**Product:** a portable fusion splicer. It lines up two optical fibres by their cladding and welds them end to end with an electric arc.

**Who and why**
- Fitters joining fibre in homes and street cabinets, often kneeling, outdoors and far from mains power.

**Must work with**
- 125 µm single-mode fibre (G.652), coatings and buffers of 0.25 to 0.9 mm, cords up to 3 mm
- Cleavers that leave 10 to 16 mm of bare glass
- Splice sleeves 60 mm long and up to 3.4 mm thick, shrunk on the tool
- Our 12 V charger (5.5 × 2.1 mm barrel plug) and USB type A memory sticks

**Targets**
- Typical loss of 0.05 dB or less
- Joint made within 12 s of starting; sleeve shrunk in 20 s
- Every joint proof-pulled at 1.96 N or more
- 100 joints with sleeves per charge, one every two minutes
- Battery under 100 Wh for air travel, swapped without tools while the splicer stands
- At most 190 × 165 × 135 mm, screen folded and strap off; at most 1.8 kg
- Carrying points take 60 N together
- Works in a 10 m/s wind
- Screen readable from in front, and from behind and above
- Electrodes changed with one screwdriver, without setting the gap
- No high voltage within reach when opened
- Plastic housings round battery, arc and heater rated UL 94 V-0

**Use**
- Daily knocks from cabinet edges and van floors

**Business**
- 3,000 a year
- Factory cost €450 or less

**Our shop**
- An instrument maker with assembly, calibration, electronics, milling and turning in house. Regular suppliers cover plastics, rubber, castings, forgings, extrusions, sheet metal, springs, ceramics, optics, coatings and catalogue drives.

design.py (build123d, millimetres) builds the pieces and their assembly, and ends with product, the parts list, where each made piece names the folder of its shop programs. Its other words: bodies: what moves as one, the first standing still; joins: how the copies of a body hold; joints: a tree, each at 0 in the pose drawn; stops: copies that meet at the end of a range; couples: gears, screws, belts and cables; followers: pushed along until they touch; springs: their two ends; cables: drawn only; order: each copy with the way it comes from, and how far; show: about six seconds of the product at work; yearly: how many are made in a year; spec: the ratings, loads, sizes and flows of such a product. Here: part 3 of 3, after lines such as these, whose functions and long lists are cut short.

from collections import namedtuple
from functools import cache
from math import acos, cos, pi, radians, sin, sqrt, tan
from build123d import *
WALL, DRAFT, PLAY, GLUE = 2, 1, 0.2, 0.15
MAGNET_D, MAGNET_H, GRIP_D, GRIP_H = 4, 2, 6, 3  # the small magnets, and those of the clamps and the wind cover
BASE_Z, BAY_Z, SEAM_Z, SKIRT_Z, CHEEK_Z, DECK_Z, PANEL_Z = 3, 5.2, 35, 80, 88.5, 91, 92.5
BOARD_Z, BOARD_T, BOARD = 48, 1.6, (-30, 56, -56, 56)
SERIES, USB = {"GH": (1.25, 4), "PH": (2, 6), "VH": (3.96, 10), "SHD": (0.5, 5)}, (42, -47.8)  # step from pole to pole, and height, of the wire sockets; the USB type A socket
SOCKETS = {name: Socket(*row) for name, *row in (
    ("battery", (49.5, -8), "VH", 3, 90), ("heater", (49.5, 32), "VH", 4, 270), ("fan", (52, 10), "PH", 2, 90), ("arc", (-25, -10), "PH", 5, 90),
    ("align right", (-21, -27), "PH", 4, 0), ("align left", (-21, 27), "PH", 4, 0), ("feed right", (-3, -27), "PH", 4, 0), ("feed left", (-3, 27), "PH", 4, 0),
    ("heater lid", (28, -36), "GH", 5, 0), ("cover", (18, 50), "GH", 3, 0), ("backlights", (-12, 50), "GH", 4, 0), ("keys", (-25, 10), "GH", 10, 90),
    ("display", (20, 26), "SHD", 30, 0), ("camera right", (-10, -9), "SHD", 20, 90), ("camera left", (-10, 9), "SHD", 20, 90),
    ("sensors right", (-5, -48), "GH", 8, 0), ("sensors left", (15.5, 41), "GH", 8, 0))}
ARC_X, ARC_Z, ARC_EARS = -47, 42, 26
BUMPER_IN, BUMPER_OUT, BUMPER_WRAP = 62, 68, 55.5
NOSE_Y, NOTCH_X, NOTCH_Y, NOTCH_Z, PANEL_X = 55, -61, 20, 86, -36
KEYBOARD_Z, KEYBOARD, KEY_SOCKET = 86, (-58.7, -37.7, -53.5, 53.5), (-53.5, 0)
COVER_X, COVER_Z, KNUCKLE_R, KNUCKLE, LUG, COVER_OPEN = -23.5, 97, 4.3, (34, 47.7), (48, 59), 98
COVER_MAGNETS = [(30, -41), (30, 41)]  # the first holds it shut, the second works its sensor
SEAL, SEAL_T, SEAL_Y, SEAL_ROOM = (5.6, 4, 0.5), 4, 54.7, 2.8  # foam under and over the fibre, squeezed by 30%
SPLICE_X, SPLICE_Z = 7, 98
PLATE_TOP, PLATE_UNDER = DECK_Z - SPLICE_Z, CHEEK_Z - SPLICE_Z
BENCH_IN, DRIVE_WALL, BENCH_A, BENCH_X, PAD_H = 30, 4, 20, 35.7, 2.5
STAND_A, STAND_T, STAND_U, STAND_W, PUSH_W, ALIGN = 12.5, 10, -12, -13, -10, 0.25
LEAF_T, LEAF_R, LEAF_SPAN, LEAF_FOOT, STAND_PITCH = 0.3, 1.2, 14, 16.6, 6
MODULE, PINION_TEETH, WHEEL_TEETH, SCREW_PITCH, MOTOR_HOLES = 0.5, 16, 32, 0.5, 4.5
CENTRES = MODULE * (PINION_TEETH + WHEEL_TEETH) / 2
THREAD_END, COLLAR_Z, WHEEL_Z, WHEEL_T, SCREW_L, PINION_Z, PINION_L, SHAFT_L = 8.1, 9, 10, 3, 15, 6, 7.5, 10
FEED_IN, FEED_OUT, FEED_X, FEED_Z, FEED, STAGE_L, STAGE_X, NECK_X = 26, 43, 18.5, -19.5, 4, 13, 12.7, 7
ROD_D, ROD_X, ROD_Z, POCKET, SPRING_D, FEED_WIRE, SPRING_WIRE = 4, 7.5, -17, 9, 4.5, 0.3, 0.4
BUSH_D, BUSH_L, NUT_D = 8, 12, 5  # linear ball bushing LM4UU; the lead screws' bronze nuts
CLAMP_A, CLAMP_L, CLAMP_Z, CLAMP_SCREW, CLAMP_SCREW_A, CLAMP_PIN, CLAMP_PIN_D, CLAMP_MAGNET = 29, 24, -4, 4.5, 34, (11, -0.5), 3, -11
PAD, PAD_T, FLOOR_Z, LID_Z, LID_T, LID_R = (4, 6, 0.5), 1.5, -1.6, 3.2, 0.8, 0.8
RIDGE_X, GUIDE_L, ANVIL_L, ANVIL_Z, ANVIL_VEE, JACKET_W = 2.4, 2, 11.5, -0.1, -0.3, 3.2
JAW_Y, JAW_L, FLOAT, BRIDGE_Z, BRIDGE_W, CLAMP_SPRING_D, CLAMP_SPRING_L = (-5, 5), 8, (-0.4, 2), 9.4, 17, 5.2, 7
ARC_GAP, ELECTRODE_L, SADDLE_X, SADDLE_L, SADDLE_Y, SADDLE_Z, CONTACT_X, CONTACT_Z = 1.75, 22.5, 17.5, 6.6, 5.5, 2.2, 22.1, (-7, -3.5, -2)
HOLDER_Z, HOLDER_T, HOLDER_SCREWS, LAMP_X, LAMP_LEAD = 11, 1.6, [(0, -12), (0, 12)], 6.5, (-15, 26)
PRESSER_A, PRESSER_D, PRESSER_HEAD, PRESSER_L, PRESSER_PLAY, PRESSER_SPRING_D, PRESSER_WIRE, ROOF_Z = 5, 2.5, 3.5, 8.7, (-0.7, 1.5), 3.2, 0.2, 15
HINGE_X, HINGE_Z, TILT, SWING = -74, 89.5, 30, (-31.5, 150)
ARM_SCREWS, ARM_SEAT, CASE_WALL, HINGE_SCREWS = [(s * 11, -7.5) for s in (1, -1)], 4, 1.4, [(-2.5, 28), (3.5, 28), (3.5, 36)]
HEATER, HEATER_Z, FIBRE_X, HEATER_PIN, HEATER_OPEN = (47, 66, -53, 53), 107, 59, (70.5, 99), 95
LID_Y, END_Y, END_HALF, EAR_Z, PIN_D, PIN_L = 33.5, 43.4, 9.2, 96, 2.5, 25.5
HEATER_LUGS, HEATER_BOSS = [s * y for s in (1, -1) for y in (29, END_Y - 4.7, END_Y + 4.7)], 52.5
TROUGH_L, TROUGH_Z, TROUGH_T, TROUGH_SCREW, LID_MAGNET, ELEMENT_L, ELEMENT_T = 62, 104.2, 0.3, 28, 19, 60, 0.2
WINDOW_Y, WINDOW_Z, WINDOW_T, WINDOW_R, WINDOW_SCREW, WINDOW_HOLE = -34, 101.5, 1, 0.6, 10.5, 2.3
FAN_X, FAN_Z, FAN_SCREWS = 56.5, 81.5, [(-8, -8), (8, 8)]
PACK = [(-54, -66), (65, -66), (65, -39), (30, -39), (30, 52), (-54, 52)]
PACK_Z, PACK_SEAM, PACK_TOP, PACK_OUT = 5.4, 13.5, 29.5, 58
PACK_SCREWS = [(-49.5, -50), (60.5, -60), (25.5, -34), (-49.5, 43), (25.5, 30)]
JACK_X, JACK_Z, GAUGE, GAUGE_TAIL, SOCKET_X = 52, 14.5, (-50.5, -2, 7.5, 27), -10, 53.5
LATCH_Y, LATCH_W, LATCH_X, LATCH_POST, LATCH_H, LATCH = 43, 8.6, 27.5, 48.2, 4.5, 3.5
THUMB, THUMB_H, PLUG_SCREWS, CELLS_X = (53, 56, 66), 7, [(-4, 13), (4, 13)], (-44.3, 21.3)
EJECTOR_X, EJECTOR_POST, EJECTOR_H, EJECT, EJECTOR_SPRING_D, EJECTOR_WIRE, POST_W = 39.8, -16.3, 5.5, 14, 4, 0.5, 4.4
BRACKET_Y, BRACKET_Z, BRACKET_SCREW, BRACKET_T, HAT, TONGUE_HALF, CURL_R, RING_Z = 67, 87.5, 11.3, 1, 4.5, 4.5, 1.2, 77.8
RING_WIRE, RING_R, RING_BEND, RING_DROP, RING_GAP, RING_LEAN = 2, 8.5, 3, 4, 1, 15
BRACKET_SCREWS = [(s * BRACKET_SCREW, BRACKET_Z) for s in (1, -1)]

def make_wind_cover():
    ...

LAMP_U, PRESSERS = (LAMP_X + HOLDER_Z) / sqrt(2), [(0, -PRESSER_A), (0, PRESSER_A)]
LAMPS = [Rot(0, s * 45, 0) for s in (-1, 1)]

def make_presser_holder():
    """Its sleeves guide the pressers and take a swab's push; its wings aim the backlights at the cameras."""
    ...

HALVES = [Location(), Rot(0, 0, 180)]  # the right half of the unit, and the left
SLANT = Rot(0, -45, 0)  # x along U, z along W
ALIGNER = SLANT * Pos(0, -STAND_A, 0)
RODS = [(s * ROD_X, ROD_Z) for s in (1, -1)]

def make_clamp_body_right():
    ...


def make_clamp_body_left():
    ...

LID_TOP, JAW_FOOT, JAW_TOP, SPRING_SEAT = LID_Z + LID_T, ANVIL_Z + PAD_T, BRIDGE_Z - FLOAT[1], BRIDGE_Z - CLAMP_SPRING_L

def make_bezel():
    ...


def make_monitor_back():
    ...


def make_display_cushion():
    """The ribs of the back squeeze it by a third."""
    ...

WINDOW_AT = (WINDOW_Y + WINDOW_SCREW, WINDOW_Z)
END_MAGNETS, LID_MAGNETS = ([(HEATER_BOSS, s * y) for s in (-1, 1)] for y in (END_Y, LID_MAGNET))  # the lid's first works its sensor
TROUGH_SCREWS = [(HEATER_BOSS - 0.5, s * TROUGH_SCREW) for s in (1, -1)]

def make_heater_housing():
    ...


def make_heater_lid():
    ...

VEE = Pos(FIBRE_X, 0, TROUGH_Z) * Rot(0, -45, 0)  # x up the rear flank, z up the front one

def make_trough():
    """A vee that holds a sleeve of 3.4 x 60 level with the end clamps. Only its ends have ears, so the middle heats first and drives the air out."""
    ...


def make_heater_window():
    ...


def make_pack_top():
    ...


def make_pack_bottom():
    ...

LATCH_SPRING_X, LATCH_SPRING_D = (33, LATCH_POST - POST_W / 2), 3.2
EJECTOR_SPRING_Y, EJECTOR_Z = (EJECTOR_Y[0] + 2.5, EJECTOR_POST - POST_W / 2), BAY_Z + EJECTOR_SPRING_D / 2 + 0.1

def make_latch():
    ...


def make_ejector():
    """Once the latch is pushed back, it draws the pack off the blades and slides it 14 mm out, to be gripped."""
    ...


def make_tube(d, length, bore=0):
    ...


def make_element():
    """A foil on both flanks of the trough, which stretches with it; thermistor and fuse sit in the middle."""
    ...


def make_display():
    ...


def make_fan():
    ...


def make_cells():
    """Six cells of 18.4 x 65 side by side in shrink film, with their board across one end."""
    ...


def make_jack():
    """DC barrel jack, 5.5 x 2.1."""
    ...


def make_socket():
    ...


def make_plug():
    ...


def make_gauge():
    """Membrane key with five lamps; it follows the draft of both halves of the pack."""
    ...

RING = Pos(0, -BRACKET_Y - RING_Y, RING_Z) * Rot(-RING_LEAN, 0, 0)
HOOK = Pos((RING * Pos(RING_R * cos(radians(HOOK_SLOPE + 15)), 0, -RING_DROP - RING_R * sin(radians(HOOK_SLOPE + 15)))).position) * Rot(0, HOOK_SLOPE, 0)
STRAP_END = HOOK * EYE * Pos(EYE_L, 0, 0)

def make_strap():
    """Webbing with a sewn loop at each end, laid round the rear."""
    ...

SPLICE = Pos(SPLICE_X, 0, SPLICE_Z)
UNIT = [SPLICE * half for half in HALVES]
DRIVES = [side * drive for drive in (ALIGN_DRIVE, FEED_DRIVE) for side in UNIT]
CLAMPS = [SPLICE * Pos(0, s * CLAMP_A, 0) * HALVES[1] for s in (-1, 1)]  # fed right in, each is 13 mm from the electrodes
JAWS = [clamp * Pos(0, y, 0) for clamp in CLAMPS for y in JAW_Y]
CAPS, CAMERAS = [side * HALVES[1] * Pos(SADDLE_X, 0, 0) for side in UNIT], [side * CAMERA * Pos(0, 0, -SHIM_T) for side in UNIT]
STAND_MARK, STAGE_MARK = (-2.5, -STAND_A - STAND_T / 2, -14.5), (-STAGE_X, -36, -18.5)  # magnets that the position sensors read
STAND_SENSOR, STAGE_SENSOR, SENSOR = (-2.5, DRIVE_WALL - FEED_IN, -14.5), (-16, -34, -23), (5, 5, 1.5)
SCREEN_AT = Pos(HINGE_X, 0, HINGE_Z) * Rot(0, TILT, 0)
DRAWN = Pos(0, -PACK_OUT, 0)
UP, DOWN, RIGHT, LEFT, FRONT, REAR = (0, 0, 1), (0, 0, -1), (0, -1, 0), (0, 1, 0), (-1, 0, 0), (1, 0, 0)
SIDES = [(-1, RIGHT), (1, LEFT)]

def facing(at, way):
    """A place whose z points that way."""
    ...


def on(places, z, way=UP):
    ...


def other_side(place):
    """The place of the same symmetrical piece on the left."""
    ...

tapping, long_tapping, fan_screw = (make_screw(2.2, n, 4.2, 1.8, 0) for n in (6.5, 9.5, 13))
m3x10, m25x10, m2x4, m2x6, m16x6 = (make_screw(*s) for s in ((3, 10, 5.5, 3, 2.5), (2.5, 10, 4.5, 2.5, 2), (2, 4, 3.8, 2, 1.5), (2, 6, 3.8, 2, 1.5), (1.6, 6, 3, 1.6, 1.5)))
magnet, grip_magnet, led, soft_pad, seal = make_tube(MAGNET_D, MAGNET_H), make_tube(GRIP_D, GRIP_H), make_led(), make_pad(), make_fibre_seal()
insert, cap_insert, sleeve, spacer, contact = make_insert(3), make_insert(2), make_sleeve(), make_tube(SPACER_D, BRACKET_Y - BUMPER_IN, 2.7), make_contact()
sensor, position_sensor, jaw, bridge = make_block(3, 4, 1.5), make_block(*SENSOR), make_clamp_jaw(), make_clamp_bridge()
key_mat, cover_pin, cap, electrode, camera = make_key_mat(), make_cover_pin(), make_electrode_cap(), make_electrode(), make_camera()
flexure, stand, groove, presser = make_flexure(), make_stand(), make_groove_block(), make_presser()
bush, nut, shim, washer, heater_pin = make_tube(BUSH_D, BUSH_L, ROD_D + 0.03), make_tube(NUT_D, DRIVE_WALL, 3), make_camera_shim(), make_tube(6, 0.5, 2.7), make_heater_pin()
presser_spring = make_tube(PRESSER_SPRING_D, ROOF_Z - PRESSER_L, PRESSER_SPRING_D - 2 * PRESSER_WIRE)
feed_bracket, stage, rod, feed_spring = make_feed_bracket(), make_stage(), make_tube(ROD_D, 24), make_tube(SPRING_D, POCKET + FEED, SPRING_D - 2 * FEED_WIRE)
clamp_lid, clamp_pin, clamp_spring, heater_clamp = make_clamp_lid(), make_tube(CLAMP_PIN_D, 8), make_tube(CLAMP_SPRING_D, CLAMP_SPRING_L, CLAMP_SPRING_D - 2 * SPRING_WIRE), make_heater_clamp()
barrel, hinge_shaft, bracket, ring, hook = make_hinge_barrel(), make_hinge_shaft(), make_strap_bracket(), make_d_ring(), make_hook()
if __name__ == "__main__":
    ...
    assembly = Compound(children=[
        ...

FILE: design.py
        *[side * Pos(0, -FEED_OUT, 0) * stage for side in UNIT],  # Stage
        *[side * facing((x, STAGE_L - BUSH_L - FEED_OUT, z), LEFT) * bush for side in UNIT for x, z in RODS],  # Ball bushing
        *[side * facing((0, -FEED_IN, ROD_Z), RIGHT) * feed_spring for side in UNIT],  # Feed spring

        *[side * facing(*mark) * magnet for side in UNIT for mark in ((STAND_MARK, RIGHT), (STAGE_MARK, FRONT))],  # Position magnet
        *[side * Location(Plane(at, REAR, way)) * position_sensor for side in UNIT for at, way in ((STAND_SENSOR, LEFT), (STAGE_SENSOR, UP))],  # Position sensor
        CLAMPS[0] * make_clamp_body_right(),  # Clamp body right-1
        CLAMPS[1] * make_clamp_body_left(),  # Clamp body left-1
        *[side * Pos(s * CLAMP_SCREW, -CLAMP_SCREW_A, FLOOR_Z) * m2x6 for side in UNIT for s in (1, -1)],  # Clamp screw
        *[at * clamp_lid for at in CLAMPS],  # Clamp lid
        *[at * facing((CLAMP_PIN[0], s * (CLAMP_L / 2 - 6.5), CLAMP_PIN[1]), way) * clamp_pin for at in CLAMPS for s, way in SIDES],  # Clamp pin
        *[at * bridge for at in CLAMPS],  # Clamp bridge
        *[at * jaw for at in JAWS],  # Clamp jaw

        *[at * Pos(0, 0, SPRING_SEAT) * clamp_spring for at in JAWS],  # Clamp spring
        *[at * soft_pad for at in [at * Pos(0, 0, ANVIL_Z) for at in JAWS] + [Pos(FIBRE_X, s * END_Y, HEATER_Z) for s in (-1, 1)] + [at * Pos(0, 0, SADDLE_Z - PAD_T) * Rot(0, 0, 90) for at in CAPS]],  # Pad
        *[at * Pos(CLAMP_MAGNET, 0, LID_Z - GRIP_H) * grip_magnet for at in CLAMPS],  # Clamp magnet
        Location() * make_wind_cover(),  # Wind cover-1
        *[facing((COVER_X, s * LUG[1], COVER_Z), way) * cover_pin for s, way in SIDES],  # Cover pin
        *[at * grip_magnet for at in on(COVER_MAGNETS, DECK_Z) + on(COVER_MAGNETS[:1], DECK_Z, DOWN)],  # Cover magnet
        *[SPLICE * Pos(0, s * SEAL_Y, k * (SEAL_T + 2 * SEAL_ROOM) / 6 - SEAL_T / 2) * seal for k in (-1, 1) for s in (-1, 1)],  # Fibre seal
        SPLICE * make_presser_holder(),  # Presser holder-1
        *[SPLICE * at * presser for at in on(PRESSERS, 0)],  # Presser
        *[SPLICE * at * presser_spring for at in on(PRESSERS, PRESSER_L)],  # Presser spring
        *[SPLICE * at * tapping for at in on(HOLDER_SCREWS, HOLDER_Z - HOLDER_T, DOWN)],  # Presser screw
        *[SPLICE * at * facing((0, 0, LAMP_U + 1), DOWN) * led for at in LAMPS],  # Backlight
        *[at * sensor for at in on(COVER_MAGNETS[1:], CHEEK_Z, DOWN) + on(LID_MAGNETS[:1], HEATER_Z - WALL, DOWN)],  # Lid sensor
        SCREEN_AT * make_bezel(),  # Bezel-1
        SCREEN_AT * make_monitor_back(),  # Monitor back-1
        SCREEN_AT * make_display(),  # Display-1
        SCREEN_AT * Location(Plane((0.5, 0, -48), LEFT, REAR)) * make_display_cushion(),  # Display cushion-1
        *[SCREEN_AT * Pos(0, y, 0) * barrel for y, _ in ARM_SCREWS],  # Hinge barrel
        Pos(HINGE_X, 0, HINGE_Z) * hinge_shaft,  # Hinge shaft left-1
        Pos(HINGE_X, 0, HINGE_Z) * hinge_shaft.mirror(Plane.XZ),  # Hinge shaft right-1
        *[SCREEN_AT * facing((ARM_SEAT, y, z), REAR) * long_tapping for y, z in ARM_SCREWS],  # Arm screw
        *[facing((HINGE_X + x, s * y, HINGE_Z - 2), DOWN) * tapping for x, y in HINGE_SCREWS for s in (1, -1)],  # Hinge screw
        Location() * make_heater_housing(),  # Heater housing-1
        *[facing((HEATER_BOSS, s * END_Y, CHEEK_Z), DOWN) * long_tapping for s in (-1, 1)],  # Heater screw
        Location() * make_trough(),  # Trough-1
        *[at * tapping for at in on(TROUGH_SCREWS, HEATER_Z + TROUGH_T)],  # Trough screw
        Location() * make_element(),  # Heating element-1
        Location() * make_heater_lid(),  # Heater lid-1
        *[Pos(0, s * END_Y, 0) * heater_clamp for s in (-1, 1)],  # Heater clamp
        *[facing((HEATER_PIN[0], s * HEATER[3], HEATER_PIN[1]), way) * heater_pin for s, way in SIDES],  # Heater pin
        *[at * magnet for at in on(LID_MAGNETS, HEATER_Z) + on(LID_MAGNETS[1:], HEATER_Z, DOWN)],  # Lid magnet
        *[at * grip_magnet for at in on(END_MAGNETS, HEATER_Z) + on(END_MAGNETS, HEATER_Z, DOWN)],  # End magnet
        Location(Plane((HEATER[0] + 0.12, WINDOW_Y, WINDOW_Z), LEFT, FRONT)) * make_heater_window(),  # Heater window-1
        facing((HEATER[0] - 0.88, *WINDOW_AT), FRONT) * tapping,  # Window screw-1
        facing((HEATER[0] + 5.5, WINDOW_Y, WINDOW_Z), FRONT) * led,  # Heater lamp-1
        Pos(FAN_X, 0, FAN_Z) * make_fan(),  # Fan-1
        *[facing((FAN_X + x, y, FAN_Z - 6), DOWN) * fan_screw for x, y in FAN_SCREWS],  # Fan screw
        DRAWN * make_pack_bottom(),  # Pack bottom-1
        DRAWN * make_pack_top(),  # Pack top-1
        DRAWN * make_cells(),  # Cells-1
        DRAWN * Pos(JACK_X, PACK[0][1], JACK_Z) * make_jack(),  # Charge jack-1
        DRAWN * Pos(SOCKET_X, PACK[2][1], JACK_Z) * make_socket(),  # Pack socket-1
        DRAWN * make_gauge(),  # Gauge-1
        *[DRAWN * at * tapping for at in on(PACK_SCREWS, PACK_SEAM + 1.8)],  # Pack screw
        Pos(SOCKET_X, PACK[2][1], JACK_Z) * make_plug(),  # Bay plug-1
        *[Pos(SOCKET_X + x, PACK[2][1] + y, 11.5) * tapping for x, y in PLUG_SCREWS],  # Plug screw
        Pos(0, LATCH_Y, BAY_Z) * make_latch(),  # Latch-1
        facing((LATCH_SPRING_X[0], LATCH_Y, BAY_Z + 1.7), REAR) * make_tube(LATCH_SPRING_D, LATCH_SPRING_X[1] - LATCH_SPRING_X[0], LATCH_SPRING_D - 2 * SPRING_WIRE),  # Latch spring-1
        Pos(LATCH_POST, LATCH_Y, BAY_Z + LATCH_H + PLAY) * washer,  # Latch washer-1
        Pos(LATCH_POST, LATCH_Y, BAY_Z + LATCH_H + PLAY + 0.5) * tapping,  # Latch screw-1
        Pos(EJECTOR_X, 0, BAY_Z) * make_ejector(),  # Ejector-1
        facing((EJECTOR_X, EJECTOR_SPRING_Y[0], EJECTOR_Z), LEFT) * make_tube(EJECTOR_SPRING_D, EJECTOR_SPRING_Y[1] - EJECTOR_SPRING_Y[0], EJECTOR_SPRING_D - 2 * EJECTOR_WIRE),  # Ejector spring-1
        Pos(EJECTOR_X, EJECTOR_POST, BAY_Z + EJECTOR_H + PLAY) * washer,  # Ejector washer-1
        Pos(EJECTOR_X, EJECTOR_POST, BAY_Z + EJECTOR_H + PLAY + 0.5) * tapping,  # Ejector screw-1
        *[turn * Pos(0, -BRACKET_Y, BRACKET_Z) * bracket for turn in HALVES],  # Strap bracket
        *[facing((x, s * BUMPER_IN, z), way) * spacer for s, way in SIDES for x, z in BRACKET_SCREWS],  # Bracket spacer
        *[facing((x, s * (BRACKET_Y + BRACKET_T), z), way) * m25x10 for s, way in SIDES for x, z in BRACKET_SCREWS],  # Bracket screw
        *[turn * RING * ring for turn in HALVES],  # D-ring
        *[at * hook for at in (HOOK, other_side(HOOK))],  # Hook
        Pos(0, -STRAP_END.position.Y, 0) * STRAP_END * make_strap(),  # Strap-1
    ])

BLACK, RUBBER = "#26272a plastic", "#2c2d30 rubber"
CASE, HOT, ALU = "PC-ABS V0", "PPS-GF40", "aluminium 6063-T6"
MADE = {
    "Base": (CASE, BLACK), "Shell": ("aluminium A380", "#cfc7b0 paint"), "Port cover": ("rubber EPDM", RUBBER), "Deck": (CASE, "#333437 plastic"),
    "Upper bumper right": ("rubber EPDM", RUBBER), "Upper bumper left": ("rubber EPDM", RUBBER), "Lower bumper right": ("rubber EPDM", RUBBER), "Lower bumper left": ("rubber EPDM", RUBBER),
    "Main board": ("FR4", "green plastic"), "Key board": ("FR4", "green plastic"), "Key mat": ("silicone", RUBBER),
    "Top plate": ("PBT-GF30 V0", BLACK), "Electrode cap": ("PBT-GF30 V0", BLACK), "Bench": (ALU, "aluminium"), "Flexure": ("stainless spring steel 301", "stainless steel"),
    "Stand": ("aluminium 6061-T6", "aluminium"), "Pinion": ("acetal (POM)", "white plastic"), "Wheel": ("PA6", "white plastic"), "Lead screw": ("stainless steel 303", "stainless steel"),
    "Feed bracket": (ALU, "aluminium"), "Stage": (ALU, "aluminium"), "Feed spring": ("spring steel", "steel"),
    "Clamp body right": (ALU, "aluminium"), "Clamp body left": (ALU, "aluminium"), "Clamp jaw": (ALU, "aluminium"), "Clamp spring": ("spring steel", "steel"), "Pad": ("rubber FKM", RUBBER),
    "Clamp lid": ("stainless steel 430", "stainless steel"), "Clamp bridge": ("stainless steel 430", "stainless steel"), "Display cushion": ("foam", RUBBER), "Fibre seal": ("foam", RUBBER),
    "Wind cover": (CASE, BLACK), "Cover pin": ("stainless steel 304", "stainless steel"), "Presser spring": ("spring steel", "steel"),
    "Bezel": (CASE, "#1b1c1e plastic"), "Monitor back": (CASE, BLACK),
    "Heater housing": (HOT, BLACK), "Heater lid": (HOT, BLACK), "Heater clamp": (HOT, BLACK), "Heater pin": ("stainless steel 304", "stainless steel"),
    "Trough": ("aluminium 5052-H32", "dark grey paint"), "Heater window": ("PC", "#8c1410 plastic"),
    "Pack bottom": (CASE, "#333437 plastic"), "Pack top": (CASE, "#333437 plastic"), "Latch": ("acetal (POM)", BLACK), "Latch spring": ("spring steel", "steel"),
    "Strap bracket": ("stainless steel 304", "stainless steel"), "D-ring": ("stainless steel 304", "stainless steel"),
    "Presser holder": ("PBT-GF30 V0", BLACK), "Camera shim": ("stainless steel 304", "stainless steel"), "Ejector": ("acetal (POM)", BLACK), "Ejector spring": ("spring steel", "steel"),
}
STANDARD = {  # the metric screws go in with a thread-locking patch, all but the cap screws
    "ISO4762 M3x10": ["Bumper screw"], "ISO4762 M2.5x10": ["Bracket screw"], "ISO4762 M2x4": ["Flexure screw", "Stand screw"], "ISO4762 M2x6": ["Camera screw", "Clamp screw"],
    "ISO4762 M1.6x6": ["Motor screw"], "ISO7045 M2.5x6": ["Board screw"], "ISO7045 M2.5x8": ["Base screw", "Rear bench screw"], "ISO7045 M2.5x10": ["Front bench screw"], "ISO7045 M2x6": ["Feed screw", "Cap screw"],
    "TAPPING 2.2x9.5": ["Arm screw", "Heater screw", "Plate screw"], "TAPPING 2.2x13": ["Fan screw"],
    "TAPPING 2.2x6.5": ["Key screw", "Trough screw", "Latch screw", "Ejector screw", "Presser screw", "Hinge screw", "Pack screw", "Plug screw", "Window screw"],
    "INSERT M3x4": ["Insert"], "INSERT M2x4": ["Cap insert"], "ISO7089 M2.5": ["Latch washer", "Ejector washer"], "ISO2338 3x8": ["Clamp pin"],
    "MAGNET 4x2": ["Position magnet"], "MAGNET 6x3": ["Clamp magnet", "Cover magnet"], "LED 3": ["Backlight", "Heater lamp"],
}
FINE, FAST = (f"geared stepper motor 12 x 10, 20 steps, 1:{ratio}, 5 V 1 W" for ratio in (150, 20))  # 0.04 micron a half step; 0.9 mm/s at 1,500 steps/s
TORQUE_HINGE, STRAP = "friction torque hinge 0.2 Nm", "nylon carrying strap with two swivel snap hooks"
UNITS = {  # what it is, material, finish, grams
    "Align motor": (FINE, "steel", "steel", 9), "Align motor shaft": (FINE, "steel", "steel", 0.6), "Feed motor": (FAST, "steel", "steel", 9), "Feed motor shaft": (FAST, "steel", "steel", 0.6),
    "Hinge barrel": (TORQUE_HINGE, "steel", "steel", 3), "Hinge shaft left": (TORQUE_HINGE, "steel", "steel", 3), "Hinge shaft right": (TORQUE_HINGE, "steel", "steel", 3),
    "Position sensor": ("three-axis Hall position sensor with leads, I2C, 3.3 V", "epoxy", "black plastic", 0.2), "Contact pin": ("spring contact pin 2 x 6, 0.8 N, with solder cup", "brass", "brass", 0.1),
    "Rod": ("hardened and ground shaft 4 x 24, 60 HRC", "steel", "steel", 2.4), "Ball bushing": ("linear ball bushing LM4UU 4 x 8 x 12, greased", "steel", "steel", 2),
    "Lead nut": ("threaded bush M3, 5 x 4", "phosphor bronze", "bronze", 0.4),
    "Bumper sleeve": ("flanged spacer sleeve for M3, 4.5 x 3.5", "stainless steel", "stainless steel", 0.3), "Bracket spacer": ("round spacer for M2.5, 5 x 5", "stainless steel", "stainless steel", 0.5),
    "Camera": ("CMOS microscope camera module, fixed focus, 8 bit parallel, 3.3 V 0.3 W", "aluminium", "black paint", 7),
    "V-groove": ("zirconia V-groove block for 125 micron fibre", "ceramic", "#2a55b8 plastic", 2), "Presser": ("zirconia headed pin 2.5 x 8.7", "ceramic", "white plastic", 0.3),
    "Electrode": ("tungsten splicer electrode 2 x 22.5", "tungsten", "steel", 1.3), "Arc module": ("potted arc converter 9 to 13 V 15 W, current-regulated 2 to 20 mA, with run, set and sense lines and plug-in output leads", "epoxy", "black plastic", 40),
    "Display": ("4.3 inch TFT touch display 480 x 272, parallel RGB, 5 V 1.5 W", "glass", "#2b2c48 plastic", 70), "Lid sensor": ("Hall switch 3.3 V, on at 18 mT, off at 14 mT", "epoxy", "black plastic", 0.1),
    "Heating element": ("polyimide foil heater 12 V 36 W with 100k thermistor and thermal fuse", "polyimide", "#b8741a plastic", 0.3), "Fan": ("fan 20 x 6 12 V 0.5 W 1.3 CFM", "PBT", "black plastic", 3),
    "Cells": ("lithium-ion battery 3S2P 18650 11.1 V 5.2 Ah with protection circuit, charger and thermistor", "steel", "#2a6fc0 plastic", 295),
    "Charge jack": ("DC jack 5.5 x 2.1, 5 A", "PBT", "black plastic", 2), "Gauge": ("membrane key with five-lamp charge gauge", "PET", "#3b3c40 plastic", 1),
    "Pack socket": ("battery blade socket, 3 poles, 7 A", "PBT", "black plastic", 2), "Bay plug": ("battery blade plug, 3 poles, 7 A, float 0.5", "PBT", "black plastic", 2),
    "Lid magnet": ("samarium-cobalt magnet 4 x 2, good to 300 C", "samarium-cobalt", "steel", 0.2), "End magnet": ("samarium-cobalt magnet 6 x 3, good to 300 C", "samarium-cobalt", "steel", 0.7),
    "Hook": (STRAP, "zinc", "chrome", 6), "Strap": (STRAP, "fabric", "#232326 fabric", 6),
}
PIECES = {name: {"folder": name.lower().replace(" ", "_").replace("-", "_"), "material": material, "finish": finish} for name, (material, finish) in MADE.items()}
PIECES |= {name: {"bought": size, **({"finish": "stainless steel"} if "screw" in name else {})} for size, names in STANDARD.items() for name in names}
PIECES |= {name: dict(zip(("bought", "material", "finish", "grams"), unit)) for name, unit in UNITS.items()}

PIECES["Flexure"]["flexible"] = True
PIECES["Strap bracket"]["set"] = True
PIECES["Align motor"]["threads"] = PIECES["Feed motor"]["threads"] = [{"male": False, "d": 1.6, "pitch": 0.35, "from": [0, s * MOTOR_HOLES, 0], "to": [0, s * MOTOR_HOLES, -3]} for s in (1, -1)]
PIECES["Lead screw"]["threads"] = [{"male": True, "d": 3, "pitch": SCREW_PITCH, "from": [0, 0, 0], "to": [0, 0, THREAD_END]}]
PIECES["Lead nut"]["threads"] = [{"male": False, "d": 3, "pitch": SCREW_PITCH, "from": [0, 0, 0], "to": [0, 0, DRIVE_WALL]}]


def n(name, first, last=None):
    return [f"{name}-{k}" for k in range(first, (last or first) + 1)]


def put(copies, way=UP, travel=30):
    return {"put": copies, "from": way, "travel": travel}


def spot(frame, *at):
    return (frame * Pos(at)).position


def way(frame, *along):
    return spot(frame, *along) - frame.position


def hinge(name, x, z, axis, limits, base="frame", y=0, **more):
    return {"name": name, "type": "hinge", "on": base, "moves": name, "at": [x, y, z], "axis": axis, "range": limits, **more}


HANDS = ["right", "left"]
DRIVE_NAMES = [f"{job} {hand}" for job in ("align", "feed") for hand in HANDS]
MOTORS, SHAFTS = (n(f"Align {part}", 1, 2) + n(f"Feed {part}", 1, 2) for part in ("motor", "motor shaft"))
HINGE_SHAFTS, CLAMP_BODIES = ["Hinge shaft left-1", "Hinge shaft right-1"], [f"Clamp body {hand}-1" for hand in HANDS]
RATIO = PINION_TEETH / WHEEL_TEETH
TURNS = [(-360 * ALIGN / SCREW_PITCH, 360 * ALIGN / SCREW_PITCH)] * 2 + [(-360 * FEED / SCREW_PITCH, 0)] * 2
PACK_COPIES = ["Pack bottom-1", "Pack top-1", "Cells-1", "Charge jack-1", "Pack socket-1", "Gauge-1", *n("Pack screw", 1, 5)]
BODIES = {
    "frame": ["Base-1"], "battery": PACK_COPIES, "latch": ["Latch-1"], "ejector": ["Ejector-1", "Ejector spring-1"],
    "cover": ["Wind cover-1", "Presser holder-1", *n("Presser spring", 1, 2), *n("Presser screw", 1, 2), *n("Backlight", 1, 2), *n("Cover magnet", 1, 2), *n("Fibre seal", 3, 4)],
    "monitor": ["Bezel-1", "Monitor back-1", "Display-1", "Display cushion-1", *n("Hinge barrel", 1, 2), *n("Arm screw", 1, 2)],
    "strap": ["Strap-1", *n("Hook", 1, 2)], "heater lid": ["Heater lid-1", *n("Lid magnet", 1, 2)],
}

JOINTS = [
    hinge("cover", COVER_X, COVER_Z, RIGHT, [0, COVER_OPEN]),
    hinge("monitor", HINGE_X, HINGE_Z, LEFT, SWING, holds_by=["Hinge barrel-1", HINGE_SHAFTS[0]]),
    hinge("heater lid", *HEATER_PIN, LEFT, [0, HEATER_OPEN]),
    {"name": "latch", "type": "slide", "on": "frame", "moves": "latch", "at": [LATCH_POST, LATCH_Y, BAY_Z], "axis": REAR, "range": [0, LATCH]},
    {"name": "ejector", "type": "slide", "on": "frame", "moves": "ejector", "at": [EJECTOR_X, EJECTOR_POST, BAY_Z], "axis": LEFT, "range": [0, EJECT]},
    {"name": "battery", "type": "slide", "on": "frame", "moves": "battery", "at": [0, 0, PACK_SEAM], "axis": LEFT, "range": [-62, PACK_OUT], "comes_out": True, "after": {"latch": LATCH, "strap": 18}},  # going in, the pack pushes the latch aside by its ramp
    hinge("strap", 0, RING_Z - RING_DROP, RIGHT, [0, 18], slack=True),
]
STOPS = [("cover", 0, "Wind cover-1", "Top plate-1"), ("cover", COVER_OPEN, "Wind cover-1", "Top plate-1"), ("monitor", SWING[1], "Bezel-1", "Deck-1"),
         ("battery", PACK_OUT, "Pack bottom-1", "Base-1"), ("heater lid", HEATER_OPEN, "Heater lid-1", "Heater housing-1")]
# In the heater the glue is a silicone, good to 260 C; the foil is laminated on with PFA, good to 260 C too. The contact pins are potted in silicone with their leads.
JOINS = [["Port cover-1", "Shell-1", "snap"], ["Monitor back-1", "Bezel-1", "snap"], ["Heating element-1", "Trough-1", "glue"], *[[c, "Heater housing-1", "press"] for c in n("Heater pin", 1, 2)], ["Heater lamp-1", "Heater housing-1", "glue"],
         ["Lid sensor-1", "Top plate-1", "glue"], ["Lid sensor-2", "Heater housing-1", "glue"], ["Cells-1", "Pack bottom-1", "glue"], ["Gauge-1", "Pack top-1", "glue"], ["Display cushion-1", "Display-1", "glue"], ["Cover magnet-3", "Top plate-1", "glue"],
         *[[c, "Deck-1", "press"] for c in n("Cover pin", 1, 2)], *[[c, "Wind cover-1", "glue"] for c in n("Cover magnet", 1, 2) + n("Fibre seal", 3, 4)], *[[c, "Deck-1", "glue"] for c in n("Fibre seal", 1, 2)],
         *[[c, "Deck-1", "press"] for c in n("Insert", 1, 4)], *[[c, "Top plate-1", "press"] for c in n("Cap insert", 1, 4)],  # knurled inserts, set in hot
         *[[c, "Presser holder-1", "glue"] for c in n("Backlight", 1, 2)], *[[c, "Heater housing-1", "glue"] for c in n("Lid magnet", 3) + n("End magnet", 3, 4)],
         *[[c, "Heater lid-1", "glue"] for c in n("Lid magnet", 1, 2)]]
COUPLES, FOLLOWERS, SPRINGS = [], [{"joint": "ejector", "between": ["Ejector-1", "Pack bottom-1"], "toward": -1}], []
for k, (name, at, turns) in enumerate(zip(DRIVE_NAMES, DRIVES, TURNS), 1):
    axis = way(at, 0, 0, 1)
    BODIES |= {f"{name} motor": [SHAFTS[k - 1], f"Pinion-{k}"], f"{name} screw": [f"Lead screw-{k}", f"Wheel-{k}"]}
    JOINTS += [{"name": f"{name} motor", "type": "hinge", "on": "frame", "moves": f"{name} motor", "at": spot(at, CENTRES, 0, 0), "axis": axis, "range": [-t / RATIO for t in turns[::-1]]},
               {"name": f"{name} screw", "type": "screw", "on": "frame", "moves": f"{name} screw", "at": at.position, "axis": axis, "pitch": SCREW_PITCH, "range": turns}]
    COUPLES.append({"follows": f"{name} screw", "drive": f"{name} motor", "ratio": -RATIO, "between": [f"Wheel-{k}", f"Pinion-{k}"]})
    JOINS += [[f"Pinion-{k}", SHAFTS[k - 1], "press"], [f"Wheel-{k}", f"Lead screw-{k}", "press"], [f"Lead nut-{k}", "Bench-1" if k < 3 else f"Feed bracket-{k - 2}", "press"]]
for k, (hand, side, clamp, s) in enumerate(zip(HANDS, UNIT, CLAMPS, (-1, 1)), 1):
    pair = lambda name: n(name, 2 * k - 1, 2 * k)
    body, (stand_mark, stage_mark) = CLAMP_BODIES[k - 1], pair("Position magnet")
    BODIES |= {f"stand {hand}": [f"Stand-{k}", f"V-groove-{k}", *pair("Stand screw"), stand_mark],
               f"stage {hand}": [f"Stage-{k}", body, f"Clamp magnet-{k}", *pair("Ball bushing"), *pair("Clamp screw"), *pair("Clamp pin"), stage_mark],
               f"clamp {hand}": [f"Clamp lid-{k}", f"Clamp bridge-{k}", *pair("Clamp spring")], f"presser {hand}": [f"Presser-{k}"],
               f"heater clamp {hand}": [f"Heater clamp-{k}", f"Pad-{k + 4}", f"End magnet-{k}"]}
    JOINTS += [{"name": f"stand {hand}", "type": "slide", "on": "frame", "moves": f"stand {hand}", "at": spot(side * ALIGNER, STAND_U - LEAF_SPAN / 2, 0, (STAND_W - BENCH_IN) / 2), "axis": way(side * ALIGNER, 1, 0, 0), "range": [-ALIGN, ALIGN]},  # as far as its sensor lets it go; the top plate stops it at 0.8
               {"name": f"stage {hand}", "type": "slide", "on": "frame", "moves": f"stage {hand}", "at": spot(side, ROD_X, -FEED_OUT, ROD_Z), "axis": way(side, 0, 1, 0), "range": [0, FEED]},
               hinge(f"clamp {hand}", SPLICE_X - CLAMP_PIN[0], SPLICE_Z + CLAMP_PIN[1], RIGHT, [0, 90], f"stage {hand}", s * CLAMP_A, after={"cover": COVER_OPEN}),
               {"name": f"presser {hand}", "type": "slide", "on": "cover", "moves": f"presser {hand}", "at": spot(side, 0, -PRESSER_A, PRESSER_L), "axis": UP, "range": PRESSER_PLAY},
               hinge(f"heater clamp {hand}", *HEATER_PIN, LEFT, [0, HEATER_OPEN], y=s * END_Y)]
    FOLLOWERS += [{"joint": f"stand {hand}", "between": [f"Stand-{k}", f"Lead screw-{k}"], "toward": -1}, {"joint": f"stage {hand}", "between": [f"Stage-{k}", f"Lead screw-{k + 2}"], "toward": -1}]
    STOPS += [(f"stage {hand}", at, f"Stage-{k}", f"Feed bracket-{k}") for at in (0, FEED)] + [(f"clamp {hand}", at, f"Clamp lid-{k}", body) for at in (0, 90)]
    FOLLOWERS.append({"joint": f"presser {hand}", "between": [f"Presser-{k}", f"V-groove-{k}"], "toward": -1})
    SPRINGS.append({"copy": f"Flexure-{k}", "from": ["frame", spot(side * ALIGNER, STAND_U - LEAF_SPAN / 2, 0, -BENCH_IN)], "to": [f"stand {hand}", spot(side * ALIGNER, STAND_U - LEAF_SPAN / 2, 0, STAND_W)]})
    SPRINGS.append({"copy": f"Feed spring-{k}", "from": ["frame", spot(side, 0, -FEED_IN, ROD_Z)], "to": [f"stage {hand}", spot(side, 0, -FEED_IN - FEED - POCKET, ROD_Z)]})
    SPRINGS.append({"copy": f"Presser spring-{k}", "from": ["cover", spot(side, 0, -PRESSER_A, ROOF_Z)], "to": [f"presser {hand}", spot(side, 0, -PRESSER_A, PRESSER_L)]})
    for j, place in zip((2 * k - 1, 2 * k), ("inner", "outer")[::-s]):
        name, at = f"{place} jaw {hand}", JAWS[j - 1]
        BODIES[name] = [f"Clamp jaw-{j}", f"Pad-{j}"]
        JOINTS.append({"name": name, "type": "slide", "on": f"clamp {hand}", "moves": name, "at": spot(at, 0, 0, LID_Z), "axis": UP, "range": FLOAT})
        FOLLOWERS.append({"joint": name, "between": [f"Pad-{j}", body], "toward": -1})
        SPRINGS.append({"copy": f"Clamp spring-{j}", "from": [f"clamp {hand}", spot(at, 0, 0, BRIDGE_Z)], "to": [name, spot(at, 0, 0, SPRING_SEAT)]})
        JOINS.append([f"Pad-{j}", f"Clamp jaw-{j}", "glue"])
    glued = {f"Stand-{k}": [f"V-groove-{k}", stand_mark], f"Stage-{k}": [stage_mark, *pair("Ball bushing")], f"Feed bracket-{k}": pair("Position sensor") + pair("Rod"), body: [f"Clamp magnet-{k}"],
             f"Heater clamp-{k}": [f"Pad-{k + 4}", f"End magnet-{k}"], f"Electrode cap-{k}": [f"Pad-{k + 6}"], "Top plate-1": [f"Contact pin-{k}"]}
    JOINS += [[c, onto, "glue"] for onto, copies in glued.items() for c in copies]
    JOINS += [*[[c, body, "press"] for c in pair("Clamp pin")], [f"Clamp bridge-{k}", f"Clamp lid-{k}", "weld"], [f"D-ring-{k}", f"Strap bracket-{k}", "linked"]]
SPRINGS.append({"copy": "Ejector spring-1", "from": ["frame", [EJECTOR_X, EJECTOR_SPRING_Y[1], EJECTOR_Z]], "to": ["ejector", [EJECTOR_X, EJECTOR_SPRING_Y[0], EJECTOR_Z]]})
SPRINGS.append({"copy": "Latch spring-1", "from": ["frame", [LATCH_SPRING_X[1], LATCH_Y, BAY_Z + 1.7]], "to": ["latch", [LATCH_SPRING_X[0], LATCH_Y, BAY_Z + 1.7]]})


def drive_steps(k):
    out = way(DRIVES[k - 1], 0, 0, 1)
    return [put(n("Lead nut", k), out, 8), put([MOTORS[k - 1], SHAFTS[k - 1]], -out, 20), put(n("Motor screw", 2 * k - 1, 2 * k), out, 8),
            {"group": f"screw {k}", "steps": [put(n("Lead screw", k)), put(n("Wheel", k), out, 8)]}, put([f"@screw {k}"], out, 5)]


def aligner_steps(k):
    """The V-grooves are bonded on one gauge wire, in a jig that sits in the cameras' bores: the glue takes up what bench and flexures stray."""
    u, out, w = (way(UNIT[k - 1] * SLANT, *axis) for axis in (REAR, RIGHT, UP))
    return [put(n("Pinion", k), u, 8), {"group": f"stand {k}", "steps": [put(n("Stand", k)), put(n("Flexure", k), -w), put(n("Stand screw", 2 * k - 1, 2 * k), -w), put(n("Position magnet", 2 * k - 1), out)]},
            put([f"@stand {k}"], out), put(n("Flexure screw", 4 * k - 3, 4 * k), w, 5), put(n("V-groove", k)), put(n("Camera shim", k), -u), put(n("Camera", k), -u), put(n("Camera screw", 2 * k - 1, 2 * k), -u)]


def feed_steps(k):
    """Bench and clamps are screwed tight with the gauge wire in their vees, and the wire level with the electrodes' points."""
    out, two = way(UNIT[k - 1], 0, -1, 0), (2 * k - 1, 2 * k)
    return [{"group": f"feed {k}", "steps": [put(n("Feed bracket", k)), {"group": f"stage {k}", "steps": [put(n("Stage", k)), put(n("Ball bushing", *two) + n("Feed spring", k), -out)]}, put([f"@stage {k}"]),
                                             put(n("Rod", 2 * k - 1, 2 * k), out), *drive_steps(k + 2), put(n("Pinion", k + 2), out),
                                             put(n("Position sensor", 2 * k - 1), -out), put(n("Position sensor", 2 * k)), put(n("Position magnet", 2 * k))]},
            put([f"@feed {k}"], DOWN, 50), put(n("Feed screw", 4 * k - 3, 4 * k)),
            {"group": f"clamp lid {k}", "steps": [put(n("Clamp lid", k)), put(n("Clamp jaw", *two)), put(n("Clamp spring", *two)), put(n("Clamp bridge", k)), put(n("Pad", *two), DOWN)]},
            {"group": f"clamp {k}", "steps": [put([CLAMP_BODIES[k - 1]]), put(n("Clamp magnet", k))]}, put([f"@clamp {k}"]), put(n("Clamp screw", 2 * k - 1, 2 * k)),
            put([f"@clamp lid {k}"]), put(n("Clamp pin", 2 * k - 1), LEFT, 8), put(n("Clamp pin", 2 * k), RIGHT, 8)]


def side_steps(k, hand, out):
    return [put([f"Upper bumper {hand}-1", f"Lower bumper {hand}-1"], out), put(n("Bumper sleeve", 4 * k - 3, 4 * k) + n("Bracket spacer", 2 * k - 1, 2 * k), out), put(n("Bumper screw", 4 * k - 3, 4 * k), out),
            {"group": f"bracket {k}", "steps": [put(n("Strap bracket", k)), {"put": n("D-ring", k), "path": [[0, 0, 3.68], [0, -8 * out[1], 0]]}]},
            put([f"@bracket {k}"], out), put(n("Bracket screw", 2 * k - 1, 2 * k), out), {"put": n("Hook", k), "along": f"D-ring-{k}"}]


BEHIND = way(SCREEN_AT, 1, 0, 0)
HEATER_STEPS = [
    put(["Heater housing-1"]), put(n("Lid magnet", 3) + n("End magnet", 3, 4)), put(["Lid sensor-2"], DOWN), put(["Heater lamp-1"], REAR, 5.5), put(["Heater window-1"], FRONT), put(["Window screw-1"], FRONT),
    {"group": "trough", "steps": [put(["Trough-1"]), put(["Heating element-1"], DOWN)]}, put(["@trough"]), put(n("Trough screw", 1, 2)),
    {"group": "heater lid", "steps": [put(["Heater lid-1"]), put(n("Lid magnet", 1, 2), DOWN)]}, put(["@heater lid"]),
    *[step for k in (1, 2) for step in ({"group": f"heater clamp {k}", "steps": [put(n("Heater clamp", k)), put(n("End magnet", k) + n("Pad", k + 4), DOWN)]}, put([f"@heater clamp {k}"]))],
    put(["Heater pin-1"], RIGHT), put(["Heater pin-2"], LEFT)]
DECK_STEPS = [
    put(["Deck-1"]), put(n("Insert", 1, 2), RIGHT), put(n("Insert", 3, 4), LEFT), put(n("Key mat", 1, 2), DOWN), put(["Key board-1"], DOWN), put(n("Key screw", 1, 4), DOWN),
    {"group": "plate", "steps": [put(["Top plate-1"]), put(n("Cap insert", 1, 4) + ["Cover magnet-3"]), put(n("Contact pin", 1, 2), DOWN)]}, put(["@plate"]), put(n("Plate screw", 1, 4) + n("Fibre seal", 1, 2)), put(["Lid sensor-1", "Fan-1"], DOWN), put(n("Fan screw", 1, 2), DOWN),
    {"group": "bench", "steps": [put(["Bench-1"]), *drive_steps(1), *drive_steps(2), *aligner_steps(1), *aligner_steps(2)]}, put(["@bench"], DOWN, 60), put(n("Front bench screw", 1, 2) + n("Rear bench screw", 1, 2)),
    *feed_steps(1), *feed_steps(2), put(n("Electrode", 1, 2)),
    *[step for k in (1, 2) for step in ({"group": f"cap {k}", "steps": [put(n("Electrode cap", k)), put(n("Pad", k + 6), DOWN)]}, put([f"@cap {k}"]))], put(n("Cap screw", 1, 4)),
    {"group": "cover", "steps": [put(["Wind cover-1"]), put(n("Cover magnet", 1, 2) + n("Fibre seal", 3, 4), DOWN),
                                 {"group": "pressers", "steps": [put(["Presser holder-1"]), put(n("Presser", 1, 2)), put(n("Presser spring", 1, 2)), *[put(n("Backlight", k), (s, 0, 1)) for k, s in ((1, -1), (2, 1))]]},
                                 put(["@pressers"], DOWN), put(n("Presser screw", 1, 2), DOWN)]},
    put(["@cover"]), put(["Cover pin-1"], RIGHT), put(["Cover pin-2"], LEFT),
    {"group": "heater", "steps": HEATER_STEPS}, put(["@heater"]), put(n("Heater screw", 1, 2), DOWN),
    {"group": "monitor", "steps": [put(["Bezel-1"]), put(["Display-1"], BEHIND), put(["Display cushion-1"], BEHIND), *[put([f"Hinge barrel-{k}", HINGE_SHAFTS[k - 1]], BEHIND) for k in (1, 2)], put(["Monitor back-1"], BEHIND),
                                   put(n("Arm screw", 1, 2), BEHIND)]},
    put(["@monitor"], DOWN, 40), {"put": n("Hinge screw", 1, 2), "path": [[0, 0, -7], [6, 0, 0], [0, 0, -30]]}, put(n("Hinge screw", 3, 6), DOWN)]
ORDER = [
    put(["Base-1"]), {"group": "latch", "steps": [put(["Latch-1"]), put(["Latch spring-1"], DOWN)]}, {"put": ["@latch"], "path": [[0, 0, 5], [0, -10, 0], [0, 0, 30]]},
    {"group": "ejector", "steps": [put(["Ejector-1"]), put(["Ejector spring-1"], DOWN)]}, put(["@ejector"]), put(["Latch washer-1", "Ejector washer-1"]), put(["Latch screw-1", "Ejector screw-1"]),
    put(["Bay plug-1"]), put(n("Plug screw", 1, 2)), put(["Shell-1"]), put(n("Base screw", 1, 4), DOWN, 45), put(["Main board-1", "Arc module-1"], UP, 60), put(n("Board screw", 1, 6), UP, 60),
    put(["Port cover-1"], RIGHT), {"group": "deck", "steps": DECK_STEPS}, put(["@deck"], UP, 100), *side_steps(1, "right", RIGHT), *side_steps(2, "left", LEFT), {"put": ["Strap-1"], "in_place": "threaded"},
    {"group": "pack", "steps": [put(["Pack bottom-1"]), put(["Cells-1", "Charge jack-1", "Pack socket-1"]), put(["Pack top-1"]), put(n("Pack screw", 1, 5)), put(["Gauge-1"], RIGHT)]}, put(["@pack"], RIGHT, 70)]


def cable(d, finish, marks):
    """marks: (body, point); at each the cable heads from the one before to the next."""
    heads = [(marks[min(k + 1, len(marks) - 1)][1] - marks[max(k - 1, 0)][1]).normalized() for k in range(len(marks))]
    return {"d": d, "finish": finish, "through": [[body, p, head] for (body, p), head in zip(marks, heads)]}


def run(body, *points):
    return [(body, Vector(p)) for p in points]


def pole(socket, k):
    """Down into pole k of a socket on the main board."""
    at, series, poles, turn = SOCKETS[socket]
    pitch, high = SERIES[series]
    return run("frame", *(spot(Pos(*at, BOARD_Z + BOARD_T) * Rot(0, 0, turn), (k - (poles + 1) / 2) * pitch, 0, high + rise) for rise in (3, 0)))


def loop(socket, start):
    """From below the splice unit, round a loop in the front compartment and back: the deck stands on its front edge beside the shell while its leads are plugged."""
    side = 1 if start.Y > 0 else -1
    out = [(-14, LANE, 60)] * (start.X > -10) + [(-34, 42, 72), (-48, 44, 78), (-56, 40, 70), (-48, 36, 62)]
    back = [(x, LANE, 59) for x in (-32, -14, 8, 28) if x < SOCKETS[socket].at[0] - 3]
    return run("frame", *((x, side * y, z) for x, y, z in out + back))


def lead(d, across, marks, socket=None, poles=(1, 2), sheath="rubber"):
    """One core for each pole, side by side."""
    shifts = [Vector(across) * (k - (len(poles) - 1) / 2) for k in range(len(poles))]
    return [cable(d, f"{colour} {sheath}", [(body, p + shift) for body, p in marks] + (pole(socket, k) if socket else [])) for k, shift, colour in zip(poles, shifts, ("red", "black", "blue", "white", "grey") * 2)]


def deck_lead(d, across, marks, socket, *more):
    return lead(d, across, marks + loop(socket, marks[-1][1]), socket, *more)


def electrode_lead(k, *rest):
    """Insulated for 10 kV; it keeps inside the lanes of the other leads."""
    down = ((-CONTACT_X, 0, CONTACT_Z[0]), (-CONTACT_X, 0, PLATE_UNDER), (-24, 3, -11.6), (-25, 8, -11.8), (-26, 22, -12.5))
    return cable(2, "white silicone", run("frame", *(spot(UNIT[k], *p) for p in down), *rest))


def sensor_leads(hand, side, s):
    """From the stand's sensor and the stage's."""
    stand = run("frame", *(spot(side, STAND_SENSOR[0], STAND_SENSOR[1] + 0.9, z) for z in (STAND_SENSOR[2] - SENSOR[1] / 2, -28, -37)), (2, s * 30, 58.5))
    stage = run("frame", *(spot(side, x, STAGE_SENSOR[1], z) for x, z in ((STAGE_SENSOR[0] - SENSOR[0] / 2, -22.2), (-21.5, -25), (-19, -36))))
    return deck_lead(0.6, (0.9, 0, 0), stand, f"sensors {hand}", (1, 2, 3, 4)) + deck_lead(0.6, (0, 0.9, 0), stage, f"sensors {hand}", (5, 6, 7, 8))


LANE = 38  # the leads run along the board, this far from its middle
LAMP_ENDS = [spot(SPLICE * at, 0, 0, LAMP_U + 5) for at in LAMPS]
LAMP_RUN = run("cover", (-9, 17, 107), (-14, 23, 100), (-15, 25.5, 94)) + run("frame", (*LAMP_LEAD, 86), (-21, 31, 76))
MOTOR_RUNS = [run("frame", spot(DRIVES[0], CENTRES, 0, -19), spot(DRIVES[0], CENTRES, 0, -22), (-33, -24, 63)),
              run("frame", spot(DRIVES[1], CENTRES, 0, -19), spot(DRIVES[1], CENTRES, 0, -22), (46, 23, 62), (24, 36, 59)),
              *[run("frame", spot(at, CENTRES, 0, -16) - Vector(5, 0, 0), (-4, s * 28, 65)) for at, s in zip(DRIVES[2:], (-1, 1))]]
CAMERA_RUNS = [run("frame", spot(at, 0, 0, -10), spot(at, 0, 0, -13), *rest) for at, rest in zip(CAMERAS, ([(-34, 6, 64), (-34, 24, 66)], [(38, 3, 57), (32, 18, 57), (22, 34, 58.5)]))]

CABLES = [
    *lead(1.8, (3.5, 0, 0), run("frame", (SOCKET_X, PACK[2][1] + 9, JACK_Z), (SOCKET_X, -22, 17), (50, -13, 36), (58, -10, 43), (62, -8, 54), (57, -8, 66)), "battery", (1, 3, 2)),
    *deck_lead(1.7, (0, -1.8, 0), run("frame", spot(VEE, 1.8, 26.5, -ELEMENT_T), (61, 27, 101), (FAN_X, 28, 94), (FAN_X, 28, 84), (44, 32, 70), (24, 36, 59)), "heater", (1, 2, 3, 4), "silicone"),  # AWG 22, for the VH crimps
    *deck_lead(0.7, (1.2, 0, 0), run("frame", (*LID_MAGNETS[0], HEATER_Z - WALL - 1.5), (55, -19.5, 97), (FAN_X, -25.5, 93), (FAN_X, -26, 87), (46, -36, 72), (24, -LANE, 59)), "heater lid", (1, 3, 2)),
    *deck_lead(0.7, (0, 2.4, 0), run("frame", (HEATER[0] + 9.5, WINDOW_Y, WINDOW_Z), (58.5, -33, 98), (FAN_X, -29.5, 93), (FAN_X, -29.5, 87), (46, -LANE, 72), (24, -LANE, 59)), "heater lid", (4, 5)),
    *deck_lead(1, (2, 0, 0), run("frame", (FAN_X, 10, FAN_Z - 4), (FAN_X, 14, 75), (44, 28, 68), (24, 36, 59)), "fan"),
    *deck_lead(0.7, (1.2, 0, 0), run("frame", (*COVER_MAGNETS[1], CHEEK_Z - 1.5), (30, 40, 72), (22, LANE, 59)), "cover", (1, 3, 2)),
    *lead(0.9, (0, 1.25, 0), run("frame", (*KEY_SOCKET, KEYBOARD_Z - BOARD_T - 3.5), (-52, 3, 76), (-48, 22, 72), (-42, 22, 64), (-32, 12, 62)), "keys", range(1, 11)),
    *lead(1.2, (0, 2, 0), run("frame", (ARC_X + 11, -10, 53), (-32, -10, 54), (-29, -10, 56.5)), "arc", range(1, 6)),
    *[core for name, marks in zip(DRIVE_NAMES, MOTOR_RUNS) for core in deck_lead(0.8, (0, 1.5, 0), marks, name, (1, 2, 3, 4))],
    *[core for hand, marks in zip(HANDS, CAMERA_RUNS) for core in deck_lead(1.8, (0, 2, 0), marks, f"camera {hand}", (5, 16))],  # two sleeves of ten fine cores
    *sensor_leads("right", UNIT[0], -1), *sensor_leads("left", UNIT[1], 1),
    electrode_lead(0, (-33, 25, 78), (-54, 20, 76), (-52, 13, 66), (-44, 12, 61), (-44, 12, ARC_Z + 15)),
    electrode_lead(1, (31, -25, 70), (20, -22.5, 58.5), (-14, -22.5, 58.5), (-36, -24, 70), (-54, -20, 76), (-52, -13, 66), (-44, -12, 61), (-44, -12, ARC_Z + 15)),
    *deck_lead(0.6, (0, 1.2, 0), run("cover", LAMP_ENDS[0], (-6.5, 6, 110)) + LAMP_RUN, "backlights"),
    *deck_lead(0.6, (0, 1.2, 0), run("cover", LAMP_ENDS[1], (15, 0, 111.8), (2, 0, 111.8), (-5, 7, 110.5)) + LAMP_RUN, "backlights", (3, 4)),
    *deck_lead(2, (0, 2.4, 0), run("monitor", *(spot(SCREEN_AT, x, 0, z) for x, z in ((2, -19), (2.2, -14), (2.5, -3), (7, -1))))
               + run("frame", (-65, 0, 88), (NOTCH_X - 1.2, 0, NOTCH_Z), (NOTCH_X - 1, 0, 81), (-59, -8, 70), (-58, 6, 63), (-44, 26, 66)), "display", (8, 23)),  # two sleeves of fifteen, with slack for the hinge
    *lead(1.8, (0, 0, 2.5), run("battery", *(spot(DRAWN, x, -46, z) for x, z in ((SOCKET_X - 7, JACK_Z), (38, 16.5), (CELLS_X[1], 16.5)))), poles=(1, 2, 3)),
    *lead(1.8, (0, 0, 3.5), run("battery", *(spot(DRAWN, x, -55, z) for x, z in ((JACK_X - 4.8, JACK_Z), (38, 16.5), (CELLS_X[1], 16.5))))),
    *lead(0.8, (2, 0, 0), run("battery", *(spot(DRAWN, GAUGE_TAIL, y, PACK_SEAM + 0.6) for y in (PACK[0][1], -62.3)))),
]


def move(seconds, **joints):
    return {"move": {name.replace("both", hand).replace("_", " "): to for name, to in joints.items() for hand in HANDS}, "seconds": seconds}


FEED_TURNS, ALIGN_TURNS = (360 * travel / SCREW_PITCH / RATIO for travel in (FEED, ALIGN))
SHOW = [move(0.3, strap=18, latch=LATCH), move(0.7, battery=PACK_OUT), move(0.5, latch=0, strap=0, monitor=45), move(0.6, cover=COVER_OPEN), move(0.4, clamp_both=90), move(0.4, clamp_both=0),
        move(0.8, feed_both_motor=FEED_TURNS), move(0.3, align_both_motor=ALIGN_TURNS), move(0.3, align_both_motor=0), move(0.5, cover=0), {"light": True, "seconds": 0.5},
        move(0.6, heater_lid=HEATER_OPEN, heater_clamp_both=HEATER_OPEN), move(0.5, heater_lid=0, heater_clamp_both=0)]
SPEC = {
    "grams": 1600, "volts": 11.1, "watts": 60, "hot": {"Heating element-1": 200}, "amps": {"Bay plug-1": 5},
    "mates": [["Charge jack-1", "DC barrel 5.5 x 2.1"], ["Main board-1", "USB type A"]], "air": {"in": DOWN, "watts": 5, "rise": 15},
    "swap": {"pull": RIGHT, "grip": "Pack top-1", "release": "latch", "tools": False},
    "work": [{"drive": f"feed {hand} motor", "by": "motor", "out": f"stage {hand}", "travel": FEED, "newtons": 2, "rated": 6} for hand in HANDS]
    + [{"drive": f"align {hand} motor", "by": "motor", "out": f"stand {hand}", "travel": 2 * ALIGN, "newtons": 1, "rated": 30} for hand in HANDS],
    "loads": [{"on": bracket, "newtons": 40, "way": UP} for bracket in n("Strap bracket", 1, 2)],
}
product = {
    "name": "Clad-alignment fusion splicer", "yearly": 3000, "pieces": PIECES, "bodies": BODIES, "joins": JOINS, "joints": JOINTS,
    "stops": [{"joint": joint, "at": at, "between": pair} for joint, at, *pair in STOPS],
    "couples": COUPLES, "followers": FOLLOWERS, "springs": SPRINGS, "cables": CABLES, "order": ORDER, "show": SHOW, "spec": SPEC,
}
